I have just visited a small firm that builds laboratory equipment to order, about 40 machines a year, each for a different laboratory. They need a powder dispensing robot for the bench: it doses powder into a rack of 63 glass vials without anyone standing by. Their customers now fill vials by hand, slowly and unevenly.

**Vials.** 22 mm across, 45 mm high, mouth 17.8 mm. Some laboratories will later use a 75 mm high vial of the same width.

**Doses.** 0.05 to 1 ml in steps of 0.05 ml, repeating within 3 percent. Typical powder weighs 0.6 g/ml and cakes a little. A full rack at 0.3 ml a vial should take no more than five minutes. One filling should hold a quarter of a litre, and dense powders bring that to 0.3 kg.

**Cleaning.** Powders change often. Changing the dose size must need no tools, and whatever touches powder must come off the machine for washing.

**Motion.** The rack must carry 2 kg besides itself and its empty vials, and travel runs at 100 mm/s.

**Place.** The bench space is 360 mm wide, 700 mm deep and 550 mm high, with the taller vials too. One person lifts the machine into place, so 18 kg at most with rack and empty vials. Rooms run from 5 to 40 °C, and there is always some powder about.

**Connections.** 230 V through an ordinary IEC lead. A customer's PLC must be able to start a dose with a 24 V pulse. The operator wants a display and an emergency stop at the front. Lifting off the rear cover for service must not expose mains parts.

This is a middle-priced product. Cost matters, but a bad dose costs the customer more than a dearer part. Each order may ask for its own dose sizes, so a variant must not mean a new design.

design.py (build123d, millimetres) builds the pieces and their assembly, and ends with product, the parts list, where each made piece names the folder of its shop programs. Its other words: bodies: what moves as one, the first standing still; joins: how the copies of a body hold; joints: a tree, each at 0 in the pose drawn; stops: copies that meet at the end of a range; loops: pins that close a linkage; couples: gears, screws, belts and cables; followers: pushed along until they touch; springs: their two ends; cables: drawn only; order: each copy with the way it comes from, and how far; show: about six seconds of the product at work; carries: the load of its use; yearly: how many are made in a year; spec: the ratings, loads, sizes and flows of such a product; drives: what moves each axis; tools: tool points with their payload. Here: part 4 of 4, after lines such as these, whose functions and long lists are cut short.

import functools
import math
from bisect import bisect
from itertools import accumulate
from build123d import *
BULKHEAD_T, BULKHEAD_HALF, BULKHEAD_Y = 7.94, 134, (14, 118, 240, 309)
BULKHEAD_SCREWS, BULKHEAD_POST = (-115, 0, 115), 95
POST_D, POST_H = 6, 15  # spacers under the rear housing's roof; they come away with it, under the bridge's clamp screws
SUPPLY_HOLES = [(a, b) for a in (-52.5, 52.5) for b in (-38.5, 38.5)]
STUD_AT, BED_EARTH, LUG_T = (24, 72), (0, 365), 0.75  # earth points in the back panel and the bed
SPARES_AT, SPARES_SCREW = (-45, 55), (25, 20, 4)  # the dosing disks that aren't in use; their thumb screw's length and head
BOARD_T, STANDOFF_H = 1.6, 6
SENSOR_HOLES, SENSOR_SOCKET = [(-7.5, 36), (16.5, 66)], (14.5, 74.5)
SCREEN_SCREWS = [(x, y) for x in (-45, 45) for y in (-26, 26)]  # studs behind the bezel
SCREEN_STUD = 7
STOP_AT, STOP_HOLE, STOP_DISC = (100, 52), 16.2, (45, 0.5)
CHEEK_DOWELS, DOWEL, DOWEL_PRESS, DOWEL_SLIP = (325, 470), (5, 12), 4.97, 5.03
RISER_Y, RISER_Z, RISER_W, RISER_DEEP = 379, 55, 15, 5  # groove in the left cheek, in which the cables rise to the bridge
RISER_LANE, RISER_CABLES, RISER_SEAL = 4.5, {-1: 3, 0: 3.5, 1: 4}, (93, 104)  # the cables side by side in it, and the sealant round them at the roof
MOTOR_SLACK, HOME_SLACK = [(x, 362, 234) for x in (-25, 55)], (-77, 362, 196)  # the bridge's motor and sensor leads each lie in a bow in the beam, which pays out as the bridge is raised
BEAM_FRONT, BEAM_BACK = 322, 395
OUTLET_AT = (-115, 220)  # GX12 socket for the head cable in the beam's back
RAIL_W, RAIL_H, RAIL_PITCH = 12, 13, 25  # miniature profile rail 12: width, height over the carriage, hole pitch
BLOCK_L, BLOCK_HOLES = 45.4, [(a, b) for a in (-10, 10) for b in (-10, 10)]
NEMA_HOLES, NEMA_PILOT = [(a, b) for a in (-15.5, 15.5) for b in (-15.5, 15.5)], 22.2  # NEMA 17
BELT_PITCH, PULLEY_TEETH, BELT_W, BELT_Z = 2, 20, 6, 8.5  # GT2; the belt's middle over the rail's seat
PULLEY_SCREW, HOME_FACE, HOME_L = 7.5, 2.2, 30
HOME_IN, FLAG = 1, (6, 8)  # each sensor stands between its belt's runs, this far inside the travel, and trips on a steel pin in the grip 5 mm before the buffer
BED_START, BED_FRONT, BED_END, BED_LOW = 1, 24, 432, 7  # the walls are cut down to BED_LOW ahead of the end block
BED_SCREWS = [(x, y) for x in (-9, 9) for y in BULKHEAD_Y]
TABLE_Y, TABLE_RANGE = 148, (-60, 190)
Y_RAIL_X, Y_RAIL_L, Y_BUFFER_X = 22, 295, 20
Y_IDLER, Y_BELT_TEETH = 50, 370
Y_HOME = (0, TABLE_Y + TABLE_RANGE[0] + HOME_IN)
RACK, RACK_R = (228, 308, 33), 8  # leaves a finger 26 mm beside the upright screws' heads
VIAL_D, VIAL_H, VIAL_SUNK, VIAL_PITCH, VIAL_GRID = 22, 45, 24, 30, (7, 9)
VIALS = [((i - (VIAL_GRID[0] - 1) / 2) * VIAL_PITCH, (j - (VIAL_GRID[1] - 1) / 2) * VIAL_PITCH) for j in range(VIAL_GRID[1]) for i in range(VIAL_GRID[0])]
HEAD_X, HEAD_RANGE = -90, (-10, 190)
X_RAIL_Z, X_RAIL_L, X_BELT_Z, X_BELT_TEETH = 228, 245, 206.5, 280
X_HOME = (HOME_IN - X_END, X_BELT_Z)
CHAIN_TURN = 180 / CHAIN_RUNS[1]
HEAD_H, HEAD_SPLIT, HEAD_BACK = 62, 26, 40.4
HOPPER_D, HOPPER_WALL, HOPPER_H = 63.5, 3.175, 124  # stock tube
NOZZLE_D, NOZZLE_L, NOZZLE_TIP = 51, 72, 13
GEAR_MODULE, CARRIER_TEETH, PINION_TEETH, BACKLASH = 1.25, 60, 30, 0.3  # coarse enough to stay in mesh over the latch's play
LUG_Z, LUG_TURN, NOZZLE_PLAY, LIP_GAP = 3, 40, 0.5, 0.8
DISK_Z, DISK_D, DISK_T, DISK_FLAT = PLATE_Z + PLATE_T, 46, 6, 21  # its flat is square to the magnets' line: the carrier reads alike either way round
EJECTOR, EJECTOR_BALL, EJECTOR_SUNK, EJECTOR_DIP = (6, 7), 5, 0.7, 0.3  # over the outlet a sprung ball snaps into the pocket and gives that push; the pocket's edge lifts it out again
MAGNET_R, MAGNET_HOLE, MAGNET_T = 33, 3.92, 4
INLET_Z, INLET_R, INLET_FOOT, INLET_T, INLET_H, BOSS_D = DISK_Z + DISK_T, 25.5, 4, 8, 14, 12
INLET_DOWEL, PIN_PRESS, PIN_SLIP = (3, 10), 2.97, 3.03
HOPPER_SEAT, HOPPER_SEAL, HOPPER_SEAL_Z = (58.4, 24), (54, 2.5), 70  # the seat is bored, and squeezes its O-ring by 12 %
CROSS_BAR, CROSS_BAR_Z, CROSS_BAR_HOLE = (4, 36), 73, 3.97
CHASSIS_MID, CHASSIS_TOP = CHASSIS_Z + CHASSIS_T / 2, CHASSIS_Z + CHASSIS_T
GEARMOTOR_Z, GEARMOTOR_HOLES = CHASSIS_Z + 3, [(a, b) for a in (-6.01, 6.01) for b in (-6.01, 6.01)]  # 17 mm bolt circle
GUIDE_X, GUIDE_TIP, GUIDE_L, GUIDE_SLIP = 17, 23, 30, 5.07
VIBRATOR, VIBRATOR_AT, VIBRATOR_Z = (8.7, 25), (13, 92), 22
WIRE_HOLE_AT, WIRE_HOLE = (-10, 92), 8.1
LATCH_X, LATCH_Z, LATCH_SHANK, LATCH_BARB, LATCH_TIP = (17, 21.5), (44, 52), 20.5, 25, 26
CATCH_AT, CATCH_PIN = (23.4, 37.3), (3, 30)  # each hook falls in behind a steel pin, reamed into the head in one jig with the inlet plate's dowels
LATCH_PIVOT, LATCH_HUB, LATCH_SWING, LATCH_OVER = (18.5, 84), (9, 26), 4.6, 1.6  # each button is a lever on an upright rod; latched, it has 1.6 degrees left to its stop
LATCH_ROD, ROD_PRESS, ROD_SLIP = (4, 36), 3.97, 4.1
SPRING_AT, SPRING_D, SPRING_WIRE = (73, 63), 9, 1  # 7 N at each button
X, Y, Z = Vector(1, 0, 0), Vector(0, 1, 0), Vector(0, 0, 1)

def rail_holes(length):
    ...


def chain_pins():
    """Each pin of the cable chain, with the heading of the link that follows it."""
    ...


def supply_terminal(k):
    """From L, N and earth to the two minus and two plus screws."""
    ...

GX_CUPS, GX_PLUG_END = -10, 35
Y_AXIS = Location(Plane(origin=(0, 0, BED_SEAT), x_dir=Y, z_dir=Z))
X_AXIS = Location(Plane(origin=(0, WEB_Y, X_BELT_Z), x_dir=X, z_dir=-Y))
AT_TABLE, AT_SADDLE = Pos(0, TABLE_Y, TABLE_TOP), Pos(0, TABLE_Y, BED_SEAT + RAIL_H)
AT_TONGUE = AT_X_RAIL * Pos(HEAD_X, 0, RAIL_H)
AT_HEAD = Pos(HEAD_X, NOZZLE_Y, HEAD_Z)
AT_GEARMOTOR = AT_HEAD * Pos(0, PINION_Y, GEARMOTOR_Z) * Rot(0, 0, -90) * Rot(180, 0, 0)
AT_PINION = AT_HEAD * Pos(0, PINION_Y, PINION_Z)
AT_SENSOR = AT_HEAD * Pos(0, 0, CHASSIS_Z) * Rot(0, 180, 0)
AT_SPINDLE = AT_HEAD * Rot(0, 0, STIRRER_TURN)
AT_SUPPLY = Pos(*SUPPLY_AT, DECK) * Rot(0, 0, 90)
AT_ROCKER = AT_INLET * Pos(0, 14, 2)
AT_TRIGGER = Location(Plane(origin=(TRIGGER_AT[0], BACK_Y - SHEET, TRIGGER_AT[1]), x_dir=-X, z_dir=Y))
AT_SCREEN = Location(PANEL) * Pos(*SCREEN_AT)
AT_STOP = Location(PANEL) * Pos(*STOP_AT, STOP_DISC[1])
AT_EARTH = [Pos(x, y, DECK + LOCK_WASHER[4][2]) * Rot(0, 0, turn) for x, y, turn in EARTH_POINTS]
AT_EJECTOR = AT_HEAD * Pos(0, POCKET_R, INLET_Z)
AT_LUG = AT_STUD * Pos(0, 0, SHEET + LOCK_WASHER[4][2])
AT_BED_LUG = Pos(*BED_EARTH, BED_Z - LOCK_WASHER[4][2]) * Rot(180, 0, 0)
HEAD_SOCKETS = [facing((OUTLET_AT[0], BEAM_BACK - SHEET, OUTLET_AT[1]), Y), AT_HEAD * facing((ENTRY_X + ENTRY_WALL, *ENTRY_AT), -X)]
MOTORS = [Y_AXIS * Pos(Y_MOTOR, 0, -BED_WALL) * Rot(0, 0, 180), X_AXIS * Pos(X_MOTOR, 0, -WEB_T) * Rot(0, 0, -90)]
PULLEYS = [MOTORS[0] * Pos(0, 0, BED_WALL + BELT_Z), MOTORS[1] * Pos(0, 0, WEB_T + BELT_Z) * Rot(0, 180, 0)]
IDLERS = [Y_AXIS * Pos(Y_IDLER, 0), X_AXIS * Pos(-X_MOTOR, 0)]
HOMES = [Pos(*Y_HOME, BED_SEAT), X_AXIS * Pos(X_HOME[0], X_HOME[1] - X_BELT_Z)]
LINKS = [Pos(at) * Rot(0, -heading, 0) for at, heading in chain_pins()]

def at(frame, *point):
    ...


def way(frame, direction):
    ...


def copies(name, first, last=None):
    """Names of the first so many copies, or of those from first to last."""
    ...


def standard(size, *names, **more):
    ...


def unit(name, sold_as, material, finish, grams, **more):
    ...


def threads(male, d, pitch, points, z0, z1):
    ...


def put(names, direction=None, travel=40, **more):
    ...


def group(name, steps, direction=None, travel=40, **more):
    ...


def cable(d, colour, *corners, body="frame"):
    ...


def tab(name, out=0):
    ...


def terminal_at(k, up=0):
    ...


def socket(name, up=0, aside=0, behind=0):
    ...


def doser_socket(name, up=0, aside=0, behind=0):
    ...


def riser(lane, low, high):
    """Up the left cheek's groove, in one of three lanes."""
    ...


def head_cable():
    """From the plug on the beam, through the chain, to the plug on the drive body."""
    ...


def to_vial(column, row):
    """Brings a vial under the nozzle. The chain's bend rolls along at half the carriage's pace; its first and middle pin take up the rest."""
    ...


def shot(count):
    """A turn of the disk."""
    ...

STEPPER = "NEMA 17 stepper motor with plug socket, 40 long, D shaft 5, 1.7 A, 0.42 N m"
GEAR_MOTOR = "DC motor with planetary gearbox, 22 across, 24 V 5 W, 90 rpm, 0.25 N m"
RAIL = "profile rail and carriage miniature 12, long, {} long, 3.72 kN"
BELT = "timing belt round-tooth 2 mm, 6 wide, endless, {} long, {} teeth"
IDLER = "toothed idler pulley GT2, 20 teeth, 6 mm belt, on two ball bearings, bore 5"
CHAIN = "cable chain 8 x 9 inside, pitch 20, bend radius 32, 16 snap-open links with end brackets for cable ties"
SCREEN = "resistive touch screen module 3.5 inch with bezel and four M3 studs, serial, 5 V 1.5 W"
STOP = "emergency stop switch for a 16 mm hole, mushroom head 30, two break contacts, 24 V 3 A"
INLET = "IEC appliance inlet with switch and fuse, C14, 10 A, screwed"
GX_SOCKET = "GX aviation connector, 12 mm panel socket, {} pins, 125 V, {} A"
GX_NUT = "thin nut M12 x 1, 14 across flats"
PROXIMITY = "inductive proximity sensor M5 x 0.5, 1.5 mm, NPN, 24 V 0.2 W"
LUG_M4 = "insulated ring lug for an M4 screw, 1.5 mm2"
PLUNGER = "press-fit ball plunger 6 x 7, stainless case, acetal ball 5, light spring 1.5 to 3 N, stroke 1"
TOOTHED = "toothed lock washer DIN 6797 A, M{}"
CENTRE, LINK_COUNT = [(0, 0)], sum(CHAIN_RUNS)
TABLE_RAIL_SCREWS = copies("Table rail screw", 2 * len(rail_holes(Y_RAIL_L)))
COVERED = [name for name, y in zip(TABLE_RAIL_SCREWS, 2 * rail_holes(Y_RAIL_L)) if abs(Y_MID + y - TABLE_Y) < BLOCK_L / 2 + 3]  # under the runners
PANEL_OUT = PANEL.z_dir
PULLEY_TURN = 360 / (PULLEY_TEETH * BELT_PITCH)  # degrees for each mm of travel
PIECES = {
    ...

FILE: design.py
    **standard("ISO2338 2x12", "Cross pin", finish="stainless steel"), **standard("ISO2338 {}x{}".format(*CROSS_BAR), "Cross bar", finish="stainless steel"), **standard(f"MAGNET 4x{MAGNET_T}", "Magnet"),
    **standard("ISO2338 {}x{}".format(*LATCH_ROD), "Latch rod"), **standard("ISO2338 {}x{}".format(*DOWEL), "Cheek dowel"), **standard("ISO2338 {}x{}".format(*FLAG), "Home flag"),
    **standard("ISO2338 {}x{}".format(*CATCH_PIN), "Catch pin", finish="stainless steel"), **standard("ISO2338 {}x{}".format(*INLET_DOWEL), "Plate dowel", finish="stainless steel"),
    **unit("Ejector case", PLUNGER, "stainless steel", "stainless steel", 0.6), **unit("Ejector ball", PLUNGER, "acetal (POM)", "white plastic", 0.1),
    **unit("Cable seal", "neutral-cure silicone sealant, from a cartridge", "silicone", "black rubber", 0.6),
    **unit("Spares screw", "knurled thumb screw M5 x {}, low, head {} x {}".format(*SPARES_SCREW), "steel", "blackened steel", 13, threads=threads(True, 5, 0.8, CENTRE, 0, -SPARES_SCREW[0])),
    **unit("Guide pin", f"hardened dowel pin 5 m6 x {GUIDE_L}, steel, ISO 8734", "hardened steel, 60 HRC", "ground steel", 4.6),
    **standard(f"ORING {BOSS_D}x1.5", "Bell seal"), **standard("ORING {}x{}".format(*HOPPER_SEAL), "Hopper seal"),
    **unit("Foot", "rubber foot 20 x 10, screw hole M4, 9 kg", "rubber", "black rubber", 3),
    **unit("Buffer", "round rubber bumper 15 x 10, screw hole M3", "rubber", "black rubber", 1.7),
    **unit("Housing post", f"aluminium spacer {POST_D} x 3.2 x {POST_H}", "aluminium", "aluminium", 0.8),
    **unit("Board post", f"brass spacer bolt M3, male and female, {STANDOFF_H} high", "brass", "brass", 1.4, threads=threads(True, 3, 0.5, CENTRE, 0, -6) + threads(False, 3, 0.5, CENTRE, STANDOFF_H, 1)),
    **unit("Thumb screw", "knurled thumb screw M5 x 40, low head 18", "steel", "blackened steel", 13, threads=threads(True, 5, 0.8, CENTRE, 0, -40)),
    **unit("Idler spacer", "aluminium spacer 10 x 5.2 x 3.2", "aluminium", "aluminium", 0.5), **unit("Idler shim", "shim washer 5 x 7 x 1", "stainless steel", "stainless steel", 0.15),
    **unit("Supply washer", "large or penny washer ISO7093 M3, 9 x 0.8, zinc steel", "mild steel", "zinc steel", 0.35),
    **unit("Supply spring washer", "spring lock washer M3, DIN 127 B, 3.1 x 6.2 x 0.8", "spring steel", "zinc steel", 0.11),
    **unit("Cover washer", TOOTHED.format(3), "spring steel", "zinc steel", 0.05), **unit("Earth washer", TOOTHED.format(4), "spring steel", "zinc steel", 0.1), **unit("Cheek washer", TOOTHED.format(5), "spring steel", "zinc steel", 0.2),
    **unit("Lip washer", TOOTHED.format(3), "spring steel", "zinc steel", 0.05), **unit("Mains cover washer", TOOTHED.format(3), "spring steel", "zinc steel", 0.05),
    **unit("Wire sleeve", "nylon shoulder bush 6 x 8 x 10, flange 12", "PA6", "white plastic", 0.35),
    **unit("Spindle bush", "flanged plain bush 6 x 8 x 4, flange 12, plastic", "acetal (POM)", "white plastic", 0.2),
    **unit("Table rail", RAIL.format(Y_RAIL_L), "bearing steel", "ground steel", 192), **unit("Bridge rail", RAIL.format(X_RAIL_L), "bearing steel", "ground steel", 159),
    **unit("Table runner", RAIL.format(Y_RAIL_L), "bearing steel", "ground steel", 54, threads=threads(False, 3, 0.5, BLOCK_HOLES, RAIL_H, RAIL_H - 3.5)),
    **unit("Bridge runner", RAIL.format(X_RAIL_L), "bearing steel", "ground steel", 54, threads=threads(False, 3, 0.5, BLOCK_HOLES, RAIL_H, RAIL_H - 3.5)),
    **unit("Stepper motor", STEPPER, "steel", "blackened steel", 272, threads=threads(False, 3, 0.5, NEMA_HOLES, 0, -4.5)), **unit("Stepper shaft", STEPPER, "steel", "steel", 8),
    **unit("Pulley", "GT2 motor pulley with 20 teeth for a 6 mm belt, bore 5", "aluminium 6061", "aluminium", 6, threads=[{"male": False, "d": 3, "pitch": 0.5, "from": [0, 2.5, PULLEY_SCREW], "to": [0, 8, PULLEY_SCREW]}]),
    **unit("Idler core", IDLER, "bearing steel", "steel", 1.5), **unit("Idler wheel", IDLER, "aluminium", "aluminium", 3),
    **unit("Table belt", BELT.format(Y_BELT_TEETH * BELT_PITCH, Y_BELT_TEETH), "rubber", "black rubber", 5.3, flexible=True),
    **unit("Bridge belt", BELT.format(X_BELT_TEETH * BELT_PITCH, X_BELT_TEETH), "rubber", "black rubber", 4.1, flexible=True),
    **unit("Home sensor", PROXIMITY, "stainless steel", "stainless steel", 4, threads=threads(True, 5, 0.5, CENTRE, 0, 4 - HOME_L)),
    **unit("Sensor nut", "thin nut M5 x 0.5, 7 across flats", "stainless steel", "stainless steel", 0.5, threads=threads(False, 5, 0.5, CENTRE, 0, 2.5)),
    **unit("Chain link", CHAIN, "PA6-GF30", "black plastic", 2),
    **unit("Chain anchor", CHAIN, "PA6-GF30", "black plastic", 4), **unit("Chain driver", CHAIN, "PA6-GF30", "black plastic", 4),
    **unit("Gear motor", GEAR_MOTOR, "steel", "steel", 80, threads=threads(False, 2.5, 0.45, GEARMOTOR_HOLES, 0, -4)), **unit("Gear motor shaft", GEAR_MOTOR, "steel C45", "steel", 2),
    **unit("Vibrator", "encapsulated vibration motor 8.7 x 25, 3 V 0.4 W", "steel", "black plastic", 5),
    **unit("Touch screen", SCREEN, "ABS", "black plastic", 85, threads=threads(True, 3, 0.5, SCREEN_SCREWS, 0, -SCREEN_STUD)), **unit("Screen glass", SCREEN, "glass", "#3c4246 plastic", 13),
    **unit("Stop body", STOP, "PA6", "black plastic", 4, threads=threads(True, 16, 1, CENTRE, 0, -9.5)), **unit("Stop head", STOP, "PC", "#a81a20 plastic", 8), **unit("Stop contacts", STOP, "PA6", "black plastic", 8),
    **unit("Stop nut", "ring nut M16 x 1 for panel buttons", "PA6", "black plastic", 0.6, threads=threads(False, 16, 1, CENTRE, 0, -4)),
    **unit("Stop disc", "yellow legend disc 45 for a 16 mm emergency stop", "PVC", "#d8c416 plastic", 1),
    **unit("Power supply", "enclosed power supply 24 V 108 W, 4.5 A, 129 x 97 x 30", "aluminium", "aluminium", 340, threads=threads(False, 3, 0.5, SUPPLY_HOLES, 0, 2.5)),  # screws may enter 2 mm at most
    **unit("Mains inlet", INLET, "PA6", "black plastic", 22), **unit("Mains rocker", INLET, "PA6", "red plastic", 1.5),
    **unit("Trigger socket", GX_SOCKET.format(2, 5), "zinc", "nickel", 6, threads=threads(True, 12, 1, CENTRE, 0, 9.5)),
    **unit("Head socket", GX_SOCKET.format(6, 3), "zinc", "nickel", 6.3, threads=threads(True, 12, 1, CENTRE, 0, 9.5)),
    **unit("Trigger nut", GX_NUT, "brass", "nickel", 1, threads=threads(False, 12, 1, CENTRE, 0, 2)), **unit("Socket nut", GX_NUT, "brass", "nickel", 1, threads=threads(False, 12, 1, CENTRE, 0, 2)),
    **unit("Head plug", "GX aviation plug GX12-6, 6 contacts, 5 mm cable, 125 V, 3 A", "zinc", "nickel", 12.7, threads=threads(False, 12, 1, CENTRE, 4.5, 9.5)),
    **unit("Earth terminal", LUG_M4, "copper", "tin", 0.6), **unit("Housing terminal", LUG_M4, "copper", "tin", 0.6), **unit("Bed terminal", LUG_M4, "copper", "tin", 0.6),
    **unit("Vial", f"glass sample vial {VIAL_D} x {VIAL_H}, 10 ml", "glass", "clear", 9),
}

BODIES = {
    "frame": ["Base plate-1"],
    "table": ["Saddle-1", "Table plate-1", "Rack-1", "Belt grip-1", "Home flag-1", *copies("Table runner", 2), *copies("Saddle screw", 8), *copies("Table grip screw", 2), *copies("Grip insert", 2), *copies("Table screw", 4),
              *copies("Thumb screw", 4), *copies("Vial", len(VIALS))],
    "carriage": ["Carriage tongue-1", "Bridge runner-1", "Belt grip-2", "Home flag-2", *copies("Grip insert", 3, 4), *copies("Tongue screw", 4), *copies("Bridge grip screw", 2), *copies("Block screw", 2), "Carriage block-1", *copies("Gusset", 2),
                 *copies("Gusset screw", 8), "Mounting plate-1", "Chain arm-1", *copies("Arm screw", 2), "Chain driver-1", *copies("Chain screw", 3, 4), "Chassis-1", *copies("Heel washer", 4), *copies("Heel screw", 4),
                 *copies("Guide pin", 2), "Gear motor-1", *copies("Gear motor screw", 4), "Vibrator-1", "Vibrator screw-1", "Wire sleeve-1", "Doser board-1", *copies("Board post", 5, 6), *copies("Board screw", 5, 6), "Sensor board-1",
                 *copies("Sensor board screw", 2), *copies("Latch rod", 2), "Latch spring-1", "Face plate-1", "Right shell-1", "Left shell-1", *copies("Shell screw", 3), *copies("Chassis screw", 2),
                 "Head socket-2", "Socket nut-2", "Head plug-2"],
    "head": ["Head base-1", "Head top-1", *copies("Head insert", 3), *copies("Head screw", 3), "Outlet plate-1", *copies("Spindle bush", 3), "Inlet plate-1", "Face seal-1", "Collar-1",
             "Hopper seal-1", "Hopper-1", *copies("Catch pin", 2), *copies("Plate dowel", 2), *copies("Plate insert", 2), *copies("Plate screw", 2), "Ejector case-1"],
    "disk": ["Carrier-1", "Dosing disk-1", *copies("Magnet", 2), "Spindle-1", "Disk nut-1", "Cross pin-1", "Thrust washer-1", "Spindle spring-1", "Bell-1", "Bell seal-1", "Stirrer-1", "Retainer-1", "Cross bar-1"],
    "pinion": ["Pinion-1", "Pinion screw-1", "Gear motor shaft-1"],
    "nozzle": ["Nozzle-1", "Face seal-2"], "lid": ["Lid-1"], "ejector": ["Ejector ball-1"],
    "table pulley": ["Pulley-1", "Pulley screw-1", "Stepper shaft-1"], "table idler": ["Idler wheel-1"],
    "bridge pulley": ["Pulley-2", "Pulley screw-2", "Stepper shaft-2"], "bridge idler": ["Idler wheel-2"],
    "right button": ["Right button-1"], "left button": ["Left button-1"], "stop head": ["Stop head-1"], "rocker": ["Mains rocker-1"],
    **{f"link {k + 1}": [name] for k, name in enumerate(copies("Chain link", LINK_COUNT))},
}

# Set screws and the screws in the drive body go in with threadlocker, which is not listed
JOINS = [
    *([name, cover, "press"] for name, cover in zip(copies("Cover nut", 9), ["Right cover-1"] * 3 + ["Left cover-1"] * 3 + ["Back panel-1"] * 3)),
    *([name, host, "press"] for names, host in ((copies("Inlet nut", 2) + copies("Lip nut", 3) + ["Spares nut-1", "Earth stud-1"], "Back panel-1"),
                                                (copies("Catch pin", 2) + copies("Plate dowel", 2) + copies("Plate insert", 2), "Head top-1"),
                                                (copies("Spindle bush", 2, 3) + ["Ejector case-1"], "Inlet plate-1"),
                                                (copies("Shelf nut", 2), "Beam hood-1"), (copies("Console insert", 4), "Console-1"), (copies("Grip insert", 2), "Belt grip-1"),
                                                (copies("Grip insert", 3, 4), "Belt grip-2"), (copies("Head insert", 3), "Head top-1"), (copies("Guide pin", 2), "Chassis-1"),
                                                (copies("Magnet", 2), "Carrier-1"), (copies("Latch rod", 2), "Chassis-1"), (copies("Cheek dowel", 4), "Base plate-1")) for name in names),
    *([name, "Rear housing-1", "glue"] for name in copies("Housing post", 2) + copies("Roof seal", 4)), ["End seal-1", "End block-2", "glue"], ["Cable seal-1", "Left cheek-1", "glue"],
    ["Spindle bush-1", "Outlet plate-1", "press"], ["Cross pin-1", "Spindle-1", "press"], ["Cross bar-1", "Retainer-1", "press"],
    ["Wire sleeve-1", "Chassis-1", "glue"], ["Collar-1", "Head top-1", "glue"], ["Home flag-1", "Belt grip-1", "glue"], ["Home flag-2", "Belt grip-2", "glue"],
    ["Hopper-1", "Hopper seal-1", "press"],  # pushed over its O-ring by hand, and pulled off for cleaning
    *([name, "Rack-1", "rests"] for name in copies("Vial", len(VIALS))),
]

BENDS = [b[1] - a[1] for a, b in zip([(0, 0), *chain_pins()], chain_pins())]
RELEASED = {"right button": LATCH_SWING, "left button": LATCH_SWING}
JOINTS = [
    {"name": "table", "type": "slide", "on": "frame", "moves": "table", "at": at(AT_SADDLE, 0, 0, 0), "axis": [0, 1, 0], "range": list(TABLE_RANGE)},
    {"name": "bridge", "type": "slide", "on": "frame", "moves": "carriage", "at": at(AT_TONGUE, 0, 0, 0), "axis": [1, 0, 0], "range": list(HEAD_RANGE)},
    {"name": "head", "type": "slide", "on": "carriage", "moves": "head", "at": at(AT_HEAD, 0, GUIDE_TIP, CHASSIS_MID), "axis": [0, -1, 0], "range": [0, 30], "comes_out": True, "after": RELEASED, "holds_by": ["Right button-1", "Catch pin-1"]},  # both hooks hold it
    {"name": "disk", "type": "hinge", "on": "head", "moves": "disk", "at": at(AT_HEAD, 0, 0, DISK_Z), "axis": [0, 0, 1]},
    {"name": "ejector", "type": "slide", "on": "head", "moves": "ejector", "at": at(AT_EJECTOR, 0, 0, EJECTOR_BALL / 2), "axis": [0, 0, -1], "range": [0, EJECTOR_DIP]},
    {"name": "pinion", "type": "hinge", "on": "carriage", "moves": "pinion", "at": at(AT_PINION, 0, 0, 0), "axis": [0, 0, 1]},
    {"name": "nozzle", "type": "hinge", "on": "head", "moves": "nozzle", "at": at(AT_HEAD, 0, 0, 0), "axis": [0, 0, 1], "range": [0, LUG_TURN], "holds_by": ["Face seal-2", "Outlet plate-1"]},  # then it pulls out downward
    {"name": "lid", "type": "slide", "on": "head", "moves": "lid", "at": at(AT_HEAD, 0, 0, HEAD_H + HOPPER_H), "axis": [0, 0, 1], "range": [0, 20], "loose": True},
    *({"name": f"{axis} {wheel}", "type": "hinge", "on": "frame", "moves": f"{axis} {wheel}", "at": at(places[k], 0, 0, 0), "axis": way(frame, Z)}
      for k, (axis, frame) in enumerate((("table", Y_AXIS), ("bridge", X_AXIS))) for wheel, places in (("pulley", PULLEYS), ("idler", IDLERS))),
    *({"name": f"{hand} button", "type": "hinge", "on": "carriage", "moves": f"{hand} button", "at": at(AT_HEAD, side * LATCH_PIVOT[0], LATCH_PIVOT[1], CHASSIS_TOP + LATCH_HUB[1] / 2), "axis": [0, 0, -side], "range": [0, LATCH_SWING]}  # with the head off they swing further out
      for hand, side in (("right", 1), ("left", -1))),
    {"name": "stop", "type": "slide", "on": "frame", "moves": "stop head", "at": at(AT_STOP, 0, 0, 0), "axis": way(AT_STOP, -Z), "range": [0, 4], "holds_by": ["Stop head-1", "Stop body-1"]},  # a twist releases it
    {"name": "mains switch", "type": "hinge", "on": "frame", "moves": "rocker", "at": at(AT_ROCKER, 0, 0, 0), "axis": way(AT_ROCKER, Y), "range": [0, 18], "holds_by": ["Mains rocker-1", "Mains inlet-1"]},
    *({"name": f"link {k + 1}", "type": "hinge", "on": f"link {k}" if k else "frame", "moves": f"link {k + 1}", "at": at(LINKS[k], 0, 0, 0), "axis": [0, -1, 0], "range": [-BENDS[k] - 2, CHAIN_TURN - BENDS[k] + 3], "limp": True} for k in range(LINK_COUNT)),
]

ORDER = [
    put("Base plate-1"), put(copies("Cheek dowel", 4), Z), put(copies("Foot", 4), -Z), put(copies("Foot screw", 4), -Z),
    put(copies("Bulkhead", len(BULKHEAD_Y)), Z), put(copies("Bulkhead screw", len(BULKHEAD_Y) * len(BULKHEAD_SCREWS)), -Z),
    put("Power supply-1", Z), put(copies("Supply washer", 4), -Z), put(copies("Supply spring washer", 4), -Z), put(copies("Supply screw", 4), -Z),
    *(put(copies(name, len(AT_EARTH)), Z) for name in ("Earth washer", "Earth terminal", "Lug washer", "Earth screw")),
    *group("back panel", [
        put("Back panel-1"), put(copies("Cover nut", 7, 9), Z, 10), put([*copies("Inlet nut", 2), *copies("Lip nut", 3), "Spares nut-1"], -Y, 10), put(["Mains inlet-1", "Mains rocker-1"], Y), put(copies("Inlet screw", 2), Y),
        put("Earth stud-1", Y), put("Earth washer-5", -Y), put("Housing terminal-1", -Y), put("Earth nut-1", -Y), put("Trigger socket-1", -Y), put("Trigger nut-1", Y)], Z, 90),
    put(copies("Cover washer", 7, 9), -Z), put(copies("Cover screw", 7, 9), -Z),
    put("Mains cover-1", Z, 90), put(copies("Mains cover washer", 2), Z), put(copies("Mains cover screw", 2), Z),  # once the mains wires are on
    put(copies("Board post", 4), Z), put("Motion board-1", Z), put(copies("Board screw", 4), Z),
    *group("table axis", [
        put("Bed-1"), put(["Stepper motor-1", "Stepper shaft-1"], -Z), put(copies("Table motor screw", 4), Z), put("Pulley-1", Z), put("Pulley screw-1", X, 12),
        put(["Table rail-1", "Table runner-1"], Z), put(["Table rail-2", "Table runner-2"], Z),
        put([name for name in TABLE_RAIL_SCREWS if name not in COVERED], Z), put(COVERED, Z, aside={name: [0, 100, 0] for name in copies("Table runner", 2)}), put(copies("Buffer", 2), Z), put(copies("Buffer screw", 2), Z),
        put("Idler block-1", -Z), put("Idler spacer-1", Z), put("Idler shim-1", Z), put(["Idler core-1", "Idler wheel-1"], Z), put("Idler shim-2", Z), put("Table idler screw-1", Z),
        put("Earth washer-6", -Z), put("Bed terminal-1", -Z), put("Bed earth screw-1", -Z),
        put("Home sensor-1", -Z), put("Sensor nut-1", -Z), put(copies("End block", 2), Z), put(copies("End block screw", 4), -Z), put("End seal-1", Y)], Z, 80),
    put(copies("Bed screw", len(BED_SCREWS)), Z), *group("table grip", [put("Belt grip-1"), put(copies("Grip insert", 2), Z), put("Home flag-1", -Z)], Z),
    put("Table belt-1", in_place="wound"), put("Table jack screw-1", -Y),  # each belt is looped over its wheels and laid into its grip with the idler slack
    put("Saddle-1", Z), put(copies("Table grip screw", 2), Z), put(copies("Saddle screw", 8), Z),
    put("Dust strip-1", Z), put(copies("Strip screw", 4), Z),
    put(["Right cheek-1", "Left cheek-1"], Z), put(copies("Cheek washer", 6), -Z), put(copies("Cheek screw", 6), -Z), put("Cable strap-1", X), put(copies("Strap screw", 2), X),
    *group("bridge", [
        put("Beam web-1"), *group("bridge motor", [put(["Stepper motor-2", "Stepper shaft-2"]), put("Pulley-2", -Y), put("Pulley screw-2", X, 12)], Y), put(copies("Bridge motor screw", 4), -Y),
        put(["Bridge rail-1", "Bridge runner-1"], -Y), put(copies("Bridge rail screw", 4, len(rail_holes(X_RAIL_L))), -Y), put(copies("Bridge rail screw", 3), -Y, aside={"Bridge runner-1": [100, 0, 0]}),
        put(copies("Buffer", 3, 4), -Y), put(copies("Buffer screw", 3, 4), -Y),
        put("Idler block-2", Y), put("Idler spacer-2", -Y), put("Idler shim-3", -Y), put(["Idler core-2", "Idler wheel-2"], -Y), put("Idler shim-4", -Y), put("Bridge idler screw-1", -Y),
        put("Home sensor-2", Y), put("Sensor nut-2", Y), *group("bridge grip", [put("Belt grip-2"), put(copies("Grip insert", 3, 4), -Y), put("Home flag-2", Y)], -Y), put("Bridge belt-1", in_place="wound"),
        put("Carriage tongue-1", -Y), put(copies("Bridge grip screw", 2), -Y), put(copies("Tongue screw", 4), -Y),
        put("Right upright-1", X), put("Left upright-1", -X), put(copies("Web screw", 2), X), put(copies("Web screw", 3, 4), -X), put("Bridge jack screw-1", -X),
        *group("hood", [put("Beam hood-1"), put(copies("Shelf nut", 2), -Y, 10), put("Head socket-1", -Y, 20), put("Socket nut-1", Y), put("Chain shelf-1", Y), put(copies("Shelf screw", 2), Y)], Y, 80),
        put(copies("Hood screw", 3), Z), put(copies("Hood ear screw", 2), X), put(copies("Hood ear screw", 3, 4), -X), put("Beam front-1", -Y), put(copies("Front screw", 2), -Z)], Z, 110),
    put(copies("Upright washer", 4), -X, 20), put(copies("Upright washer", 5, 8), X, 20), put(copies("Upright screw", 4), -X, 20), put(copies("Upright screw", 5, 8), X, 20),
    put("Cable seal-1", in_place="poured"),
    *group("rear housing", [put("Rear housing-1"), put(copies("Housing post", 2), -Z, 20), put(copies("Roof seal", 4), -Z, 20)], path=[[0, 0, 3], [0, 125, 0], [0, 0, 30], [0, 100, 0]]),
    put(copies("Lip washer", 3), Y), put(copies("Lip screw", 3), Y), put(copies("Housing screw", 2), Z, 30),
    put("Medium disk-1", Y), put("Small disk-1", Y), put("Fine disk-1", Y), put("Spares screw-1", Y),
    *group("right cover", [put("Right cover-1"), put(copies("Cover nut", 3), Z, 10)], X, 130), *group("left cover", [put("Left cover-1"), put(copies("Cover nut", 4, 6), Z, 10)], -X, 130), put(copies("Cover washer", 6), -Z), put(copies("Cover screw", 6), -Z),
    *group("console", [
        put("Console-1"), put(copies("Console insert", 4), -Z), put(["Touch screen-1", "Screen glass-1"], PANEL_OUT), put(copies("Screen washer", 4), -PANEL_OUT, 15), put(copies("Screen nut", 4), -PANEL_OUT, 15),
        put("Stop disc-1", PANEL_OUT), put(["Stop body-1", "Stop head-1"], PANEL_OUT), put("Stop nut-1", -PANEL_OUT, 15), put("Stop contacts-1", -PANEL_OUT, 15)], Z, 90),
    put(copies("Console screw", 4), -Z),
    put("Carriage block-1", Z), put(copies("Block screw", 2), -Y), put("Mounting plate-1", Z), put("Gusset-1", X), put("Gusset-2", -X), put(copies("Gusset screw", 4), X), put(copies("Gusset screw", 5, 8), -X),
    put("Chain anchor-1", Z), put(copies("Chain screw", 2), Z),
    *group("chain arm", [put("Chain arm-1"), put("Chain driver-1", -Z), put(copies("Chain screw", 3, 4), -Z)], Z), put(copies("Arm screw", 2), Z),
    *(put(name, in_place="opened") for name in copies("Chain link", LINK_COUNT)),  # the chain snaps into its end brackets as one length
    *group("drive body", [
        put("Chassis-1"), put(copies("Guide pin", 2), -Y), put(["Gear motor-1", "Gear motor shaft-1"], Z), put(copies("Gear motor screw", 4), -Z), put("Sensor board-1", -Z), put(copies("Sensor board screw", 2), -Z),
        *group("pinion", [put("Pinion-1"), put("Pinion screw-1", X, 25)], -Z), put("Vibrator-1", Z), put("Vibrator screw-1", X), put("Wire sleeve-1", Z), put(copies("Board post", 5, 6), Z), put("Doser board-1", Z), put(copies("Board screw", 5, 6), Z),
        put("Left button-1", -X), put("Latch rod-2", Z, 60), put("Latch spring-1", X, 60), put("Right button-1", X), put("Latch rod-1", Z, 60), put("Face plate-1", -Y),
        *group("left shell", [put("Left shell-1"), put("Head socket-2", X), put("Socket nut-2", -X)], -X), put(copies("Chassis screw", 2), -X), put("Right shell-1", X), put(copies("Shell screw", 3), -X)], -Y, 60),
    put(copies("Heel washer", 4), Y, 20), put(copies("Heel screw", 4), Y, 22), put("Head plug-1", Y), put("Head plug-2", -X),
    *group("dosing head", [
        put("Head top-1"), put(copies("Head insert", 3) + copies("Plate insert", 2), -Z), put(copies("Catch pin", 2) + copies("Plate dowel", 2), -Z), put("Collar-1", Z), put("Face seal-1", -Z), put("Hopper seal-1", Z),
        *group("dosing set", [
            put("Inlet plate-1"), put("Spindle bush-2", Z), put("Spindle bush-3", -Z), put(["Ejector case-1", "Ejector ball-1"], Z),
            *group("spindle", [put("Spindle-1"), put("Cross pin-1", way(AT_SPINDLE, X))], -Z, 50), put("Thrust washer-1", Z), put("Spindle spring-1", Z),
            *group("bell", [put("Bell-1"), put("Bell seal-1", -Z)], Z), put("Stirrer-1", Z), *group("retainer", [put("Retainer-1"), put("Cross bar-1", way(AT_SPINDLE, Y))], Z)], -Z, 90),
        put(copies("Plate screw", 2), -Z), *group("carrier", [put("Carrier-1"), put(copies("Magnet", 2), -Z)], -Z), put("Head base-1", -Z), put(copies("Head screw", 3), -Z), put("Hopper-1", Z, 60),
        put("Dosing disk-1", -Z), *group("outlet plate", [put("Outlet plate-1"), put("Spindle bush-1", -Z)], -Z), put("Disk nut-1", -Z),  # these three and the nozzle are all that a change of disk moves
        *group("nozzle", [put("Nozzle-1"), put("Face seal-2", Z)], -Z, 20, turn={"at": at(AT_HEAD, 0, 0, 0), "axis": [0, 0, 1], "angle": LUG_TURN})],
        -Y, 40),  # it swings both hooks aside by their ramps, and they fall in behind its catch pins
    put("Lid-1", Z, 20),
    put("Table plate-1", path=[[0, 0, 3], [0, -320, 0]]), put(copies("Table screw", 4), Z, 20),
    *group("rack", [put("Rack-1"), put(copies("Vial", len(VIALS)), Z)], path=[[0, 0, 3], [0, -320, 0]]), put(copies("Thumb screw", 4), Z, 45),
]

# Electrics
# Mains 100-240 V: inlet, 2 A slow fuse and two-pole switch, then the power supply. These wires are cut to length, join fixed parts only, and lie wholly inside the earthed mains cover.
#   The inlet's earth has a screw of its own in the base plate. Three more screws, one lug each, lead on to the supply, a stud in the back panel and a screw in the bed.
#   Toothed washers under their screws bond the cheeks, the side covers, the mains cover and the rear housing. A wire bridge earths the 24 V minus at the supply (PELV).
# 24 V 4.5 A: power supply to the motion board, fused there with 3 A. It feeds the 5 V converter (0.5 A: controller, touch screen) and, through a 0.25 A fuse, both home sensors.
# 24 V axes: through the stop's first contact to two DRV8825 drivers, set to 1.5 A peak (0.26 N m), for the table motor and the bridge motor (four cores each).
# 24 V dosing, 0.5 A at most: through the stop's second contact, a 0.75 A fuse and the head cable (24 V, return, forward, back, vibrator and Hall lines) to the doser board.
#   There a DRV8871, limited to 0.43 A, drives the gear motor, brakes it at fill and drop and backs it out of a jam; a 3.3 V converter and a transistor drive the vibrator.
#   The Hall sensor tells fill from drop by the field's sign.
# The trigger socket takes a 24 V start pulse into an optocoupler; a diode across its LED takes a reversed pulse. The axes are level and need no brakes.
# No two sockets of a board take the same plug, and each is marked with its name and voltage.
# The low-voltage leads to the hood, the console and the left shell are long enough to lay each beside its place; their loops, the boards' plugs and the ties at both chain brackets are not drawn
# The head cable has a plug at each end and is laid into the opened chain; the sockets in the hood and the left shell come with their leads.
CABLES = [
    cable(2.2, "brown", tab("live"), tab("live", 10), tab("live in", 10), tab("live in")),
    cable(2.2, "blue", tab("neutral"), tab("neutral", 10), tab("neutral in", 10), tab("neutral in")),
    cable(2.2, "brown", tab("live out"), tab("live out", 15), terminal_at(0, 14), terminal_at(0)),
    cable(2.2, "blue", tab("neutral out"), tab("neutral out", 15), terminal_at(1, 16), terminal_at(1)),
    cable(2.2, "green", tab("earth"), tab("earth", 8), at(AT_EARTH[0], 25, 0, 1.65), at(AT_EARTH[0], 11, 0, 1.65)),
    cable(2.2, "green", at(AT_EARTH[1], 11, 0, 1.65), at(AT_EARTH[1], 24, 0, 1.65), at(AT_SUPPLY, supply_terminal(2) + (11, 0, -1.2)), at(AT_SUPPLY, supply_terminal(2) + (3.3, 0, -1.2))),
    cable(1.3, "green", terminal_at(2), terminal_at(2, 9), terminal_at(3, 9), terminal_at(3)),
    cable(2.2, "green", at(AT_LUG, 11, 0, 1.65), at(AT_LUG, 47, 0, 1.65), at(AT_EARTH[2], 30, 0, 1.65), at(AT_EARTH[2], 11, 0, 1.65)),
    cable(2.2, "green", at(AT_BED_LUG, 11, 0, 1.65), at(AT_BED_LUG, 32, 0, 1.65), (32, BED_EARTH[1], at(AT_EARTH[3], 0, 0, 1.65)[2]), at(AT_EARTH[3], 30, 0, 1.65), at(AT_EARTH[3], 11, 0, 1.65)),
    *(cable(2.2, colour, terminal_at(k), terminal_at(k, up), *((x, BED_END - 6, terminal_at(k, up)[2]) for x in (15, -30)), socket("supply", up + 12, aside), socket("supply", 0, aside))
      for colour, k, up, aside in (("black", 4, 28, 2), ("red", 5, 24, -2))),
    cable(3, "grey", at(AT_TRIGGER, 0, 0, -7), at(AT_TRIGGER, 0, 0, -22), socket("trigger", 32), socket("trigger")),
    *(cable(1.8, colour, at(AT_STOP, 4.4 * a, 6.65 * b, -34), at(AT_STOP, 4.4 * a, 6.65 * b, -41), (STOP_AT[0] + 4.4 * a, 5, 36 + 6.65 * b), *((x, 45 + 4.4 * a, 40 + 2.2 * b) for x in (STOP_AT[0] + 4.4 * a, socket("stop", 0, 1.5 * a)[0])),
            socket("stop", 26 + 2.2 * b, 1.5 * a, 0.5 + 1.5 * b), socket("stop", 0, 1.5 * a, 0.5 + 1.5 * b))
      for colour, a in (("red", 1), ("orange", -1)) for b in (1, -1)),
    cable(4, "grey", at(AT_SCREEN, 0, 13, -18), at(AT_SCREEN, 0, 13, -28), (0, 40, 50), (socket("screen")[0], 40, 50), socket("screen", 26), socket("screen")),
    cable(3, "black", at(HOMES[0], 0, 0, HOME_FACE - HOME_L), (*Y_HOME, 40), (Y_HOME[0], 190, 40), (socket("y home")[0], 190, 60), socket("y home", 30), socket("y home")),
    cable(4, "black", at(MOTORS[0], 0, -27, -35.5), socket("y motor", 17), socket("y motor")),
    cable(RISER_CABLES[1], "black", socket("x motor"), socket("x motor", 42), (-110, RISER_Y + RISER_LANE, 66), *riser(1, 66, 196), (-45, BEAM_BACK - 7.5, 196), *MOTOR_SLACK, at(MOTORS[1], 0, -50, -35.5), at(MOTORS[1], 0, -27, -35.5)),
    cable(RISER_CABLES[-1], "black", socket("x home"), socket("x home", 22), (-128, RISER_Y - RISER_LANE, 68), *riser(-1, 72, HOME_SLACK[2]), HOME_SLACK,
          *((x, BEAM_BACK - 11, X_HOME[1]) for x in (HOME_SLACK[0], X_HOME[0])), at(HOMES[1], 0, 0, HOME_FACE - HOME_L)),
    cable(RISER_CABLES[0], "black", socket("head"), socket("head", 25), *riser(0, 82, OUTLET_AT[1]), at(HEAD_SOCKETS[0], 0, 0, GX_CUPS - 20), at(HEAD_SOCKETS[0], 0, 0, GX_CUPS)),
    head_cable(),
    cable(3, "black", at(HEAD_SOCKETS[1], 0, 0, GX_CUPS), at(HEAD_SOCKETS[1], 0, 0, GX_CUPS - 6), doser_socket("head", 14.4), doser_socket("head"), body="carriage"),
    *(cable(1.4, colour, at(AT_GEARMOTOR, 7.2 * side, 0, -59.7), at(AT_GEARMOTOR, 7.2 * side, 0, -65), at(AT_HEAD, 4 + side, 90, 96), at(AT_HEAD, 4 + side, 92, 68), doser_socket("motor", 16, 2.5 * side), doser_socket("motor", 0, 2.5 * side), body="carriage")
      for colour, side in (("red", 1), ("black", -1))),
    *(cable(1, colour, at(AT_HEAD, VIBRATOR_AT[0] + side, VIBRATOR_AT[1], VIBRATOR_Z + VIBRATOR[1]), at(AT_HEAD, VIBRATOR_AT[0] + side, VIBRATOR_AT[1], 59 + side), doser_socket("vibrator", 11.4 + side, behind=side), doser_socket("vibrator", behind=side), body="carriage")
      for colour, side in (("red", 1), ("blue", -1))),
    cable(1.6, "grey", at(AT_SENSOR, *SENSOR_SOCKET, BOARD_T + 1.5), at(AT_SENSOR, SENSOR_SOCKET[0], SENSOR_SOCKET[1] + 7, BOARD_T + 1.5), at(AT_HEAD, *WIRE_HOLE_AT, 23), at(AT_HEAD, *WIRE_HOLE_AT, 57),
          doser_socket("sensor", 9.4), doser_socket("sensor"), body="carriage"),
]

product = {
    "name": "Powder dispensing robot",
    "yearly": 40,
    "pieces": PIECES,
    "bodies": BODIES,
    "joins": JOINS,
    "joints": JOINTS,
    "stops": [{"joint": joint, "at": end, "between": [runner, f"Buffer-{k}"]} for k, (joint, end, runner) in enumerate(
        [("table", TABLE_RANGE[0], "Table runner-2"), ("table", TABLE_RANGE[1], "Table runner-1"), ("bridge", HEAD_RANGE[0], "Bridge runner-1"), ("bridge", HEAD_RANGE[1], "Bridge runner-1")], 1)],
    "loops": [{"between": [f"link {LINK_COUNT}", "carriage"], "at": at(LINKS[-1], 0, 0, 0), "axis": [0, 1, 0]}],
    "couples": [
        {"follows": "pinion", "drive": "disk", "ratio": -CARRIER_TEETH / PINION_TEETH, "between": ["Pinion-1", "Carrier-1"]},
        *({"follows": f"{axis} pulley", "drive": axis, "ratio": PULLEY_TURN, "between": [f"Belt grip-{k}", f"Pulley-{k}"], "belt": f"{axis.title()} belt-1"} for k, axis in enumerate(("table", "bridge"), 1)),
        *({"follows": f"{axis} idler", "drive": f"{axis} pulley", "between": [f"Idler wheel-{k}", f"Pulley-{k}"], "belt": f"{axis.title()} belt-1"} for k, axis in enumerate(("table", "bridge"), 1)),
    ],
    "followers": [{"joint": "ejector", "between": ["Ejector ball-1", "Dosing disk-1"], "toward": 1}],
    "springs": [{"copy": "Latch spring-1", "from": ["left button", at(AT_HEAD, -LATCH_X[0], *SPRING_AT)], "to": ["right button", at(AT_HEAD, LATCH_X[0], *SPRING_AT)]}],
    "drives": [
        {"joint": "table", "by": ["Stepper motor-1", "Stepper shaft-1"], "rated": 24, "peak": 41, "speed": 100},
        {"joint": "bridge", "by": ["Stepper motor-2", "Stepper shaft-2"], "rated": 24, "peak": 41, "speed": 100},
        {"joint": "disk", "by": ["Gear motor-1", "Gear motor shaft-1"], "rated": 0.45, "peak": 0.85, "speed": 220},
    ],
    "tools": [{"on": "Nozzle-1", "at": at(AT_HEAD, 0, 0, -NOZZLE_L), "payload_kg": 0.3}, {"on": "Rack-1", "at": at(AT_TABLE, 0, 0, RACK[2]), "payload_kg": 2}],
    "carries": [{"on": ["Rack-1"], "newtons": 20}, {"on": ["Head top-1"], "newtons": 3}],
    "cables": CABLES,
    "order": ORDER,
    "show": [to_vial(0, 6), shot(1), to_vial(1, 6), shot(2), *(to_vial(column, 7 - column) for column in range(2, VIAL_GRID[0])), shot(3)],
    "spec": {"grams": 14300, "volts": 230, "watts": 60},  # mass (with rack and vials) and power are estimates
}
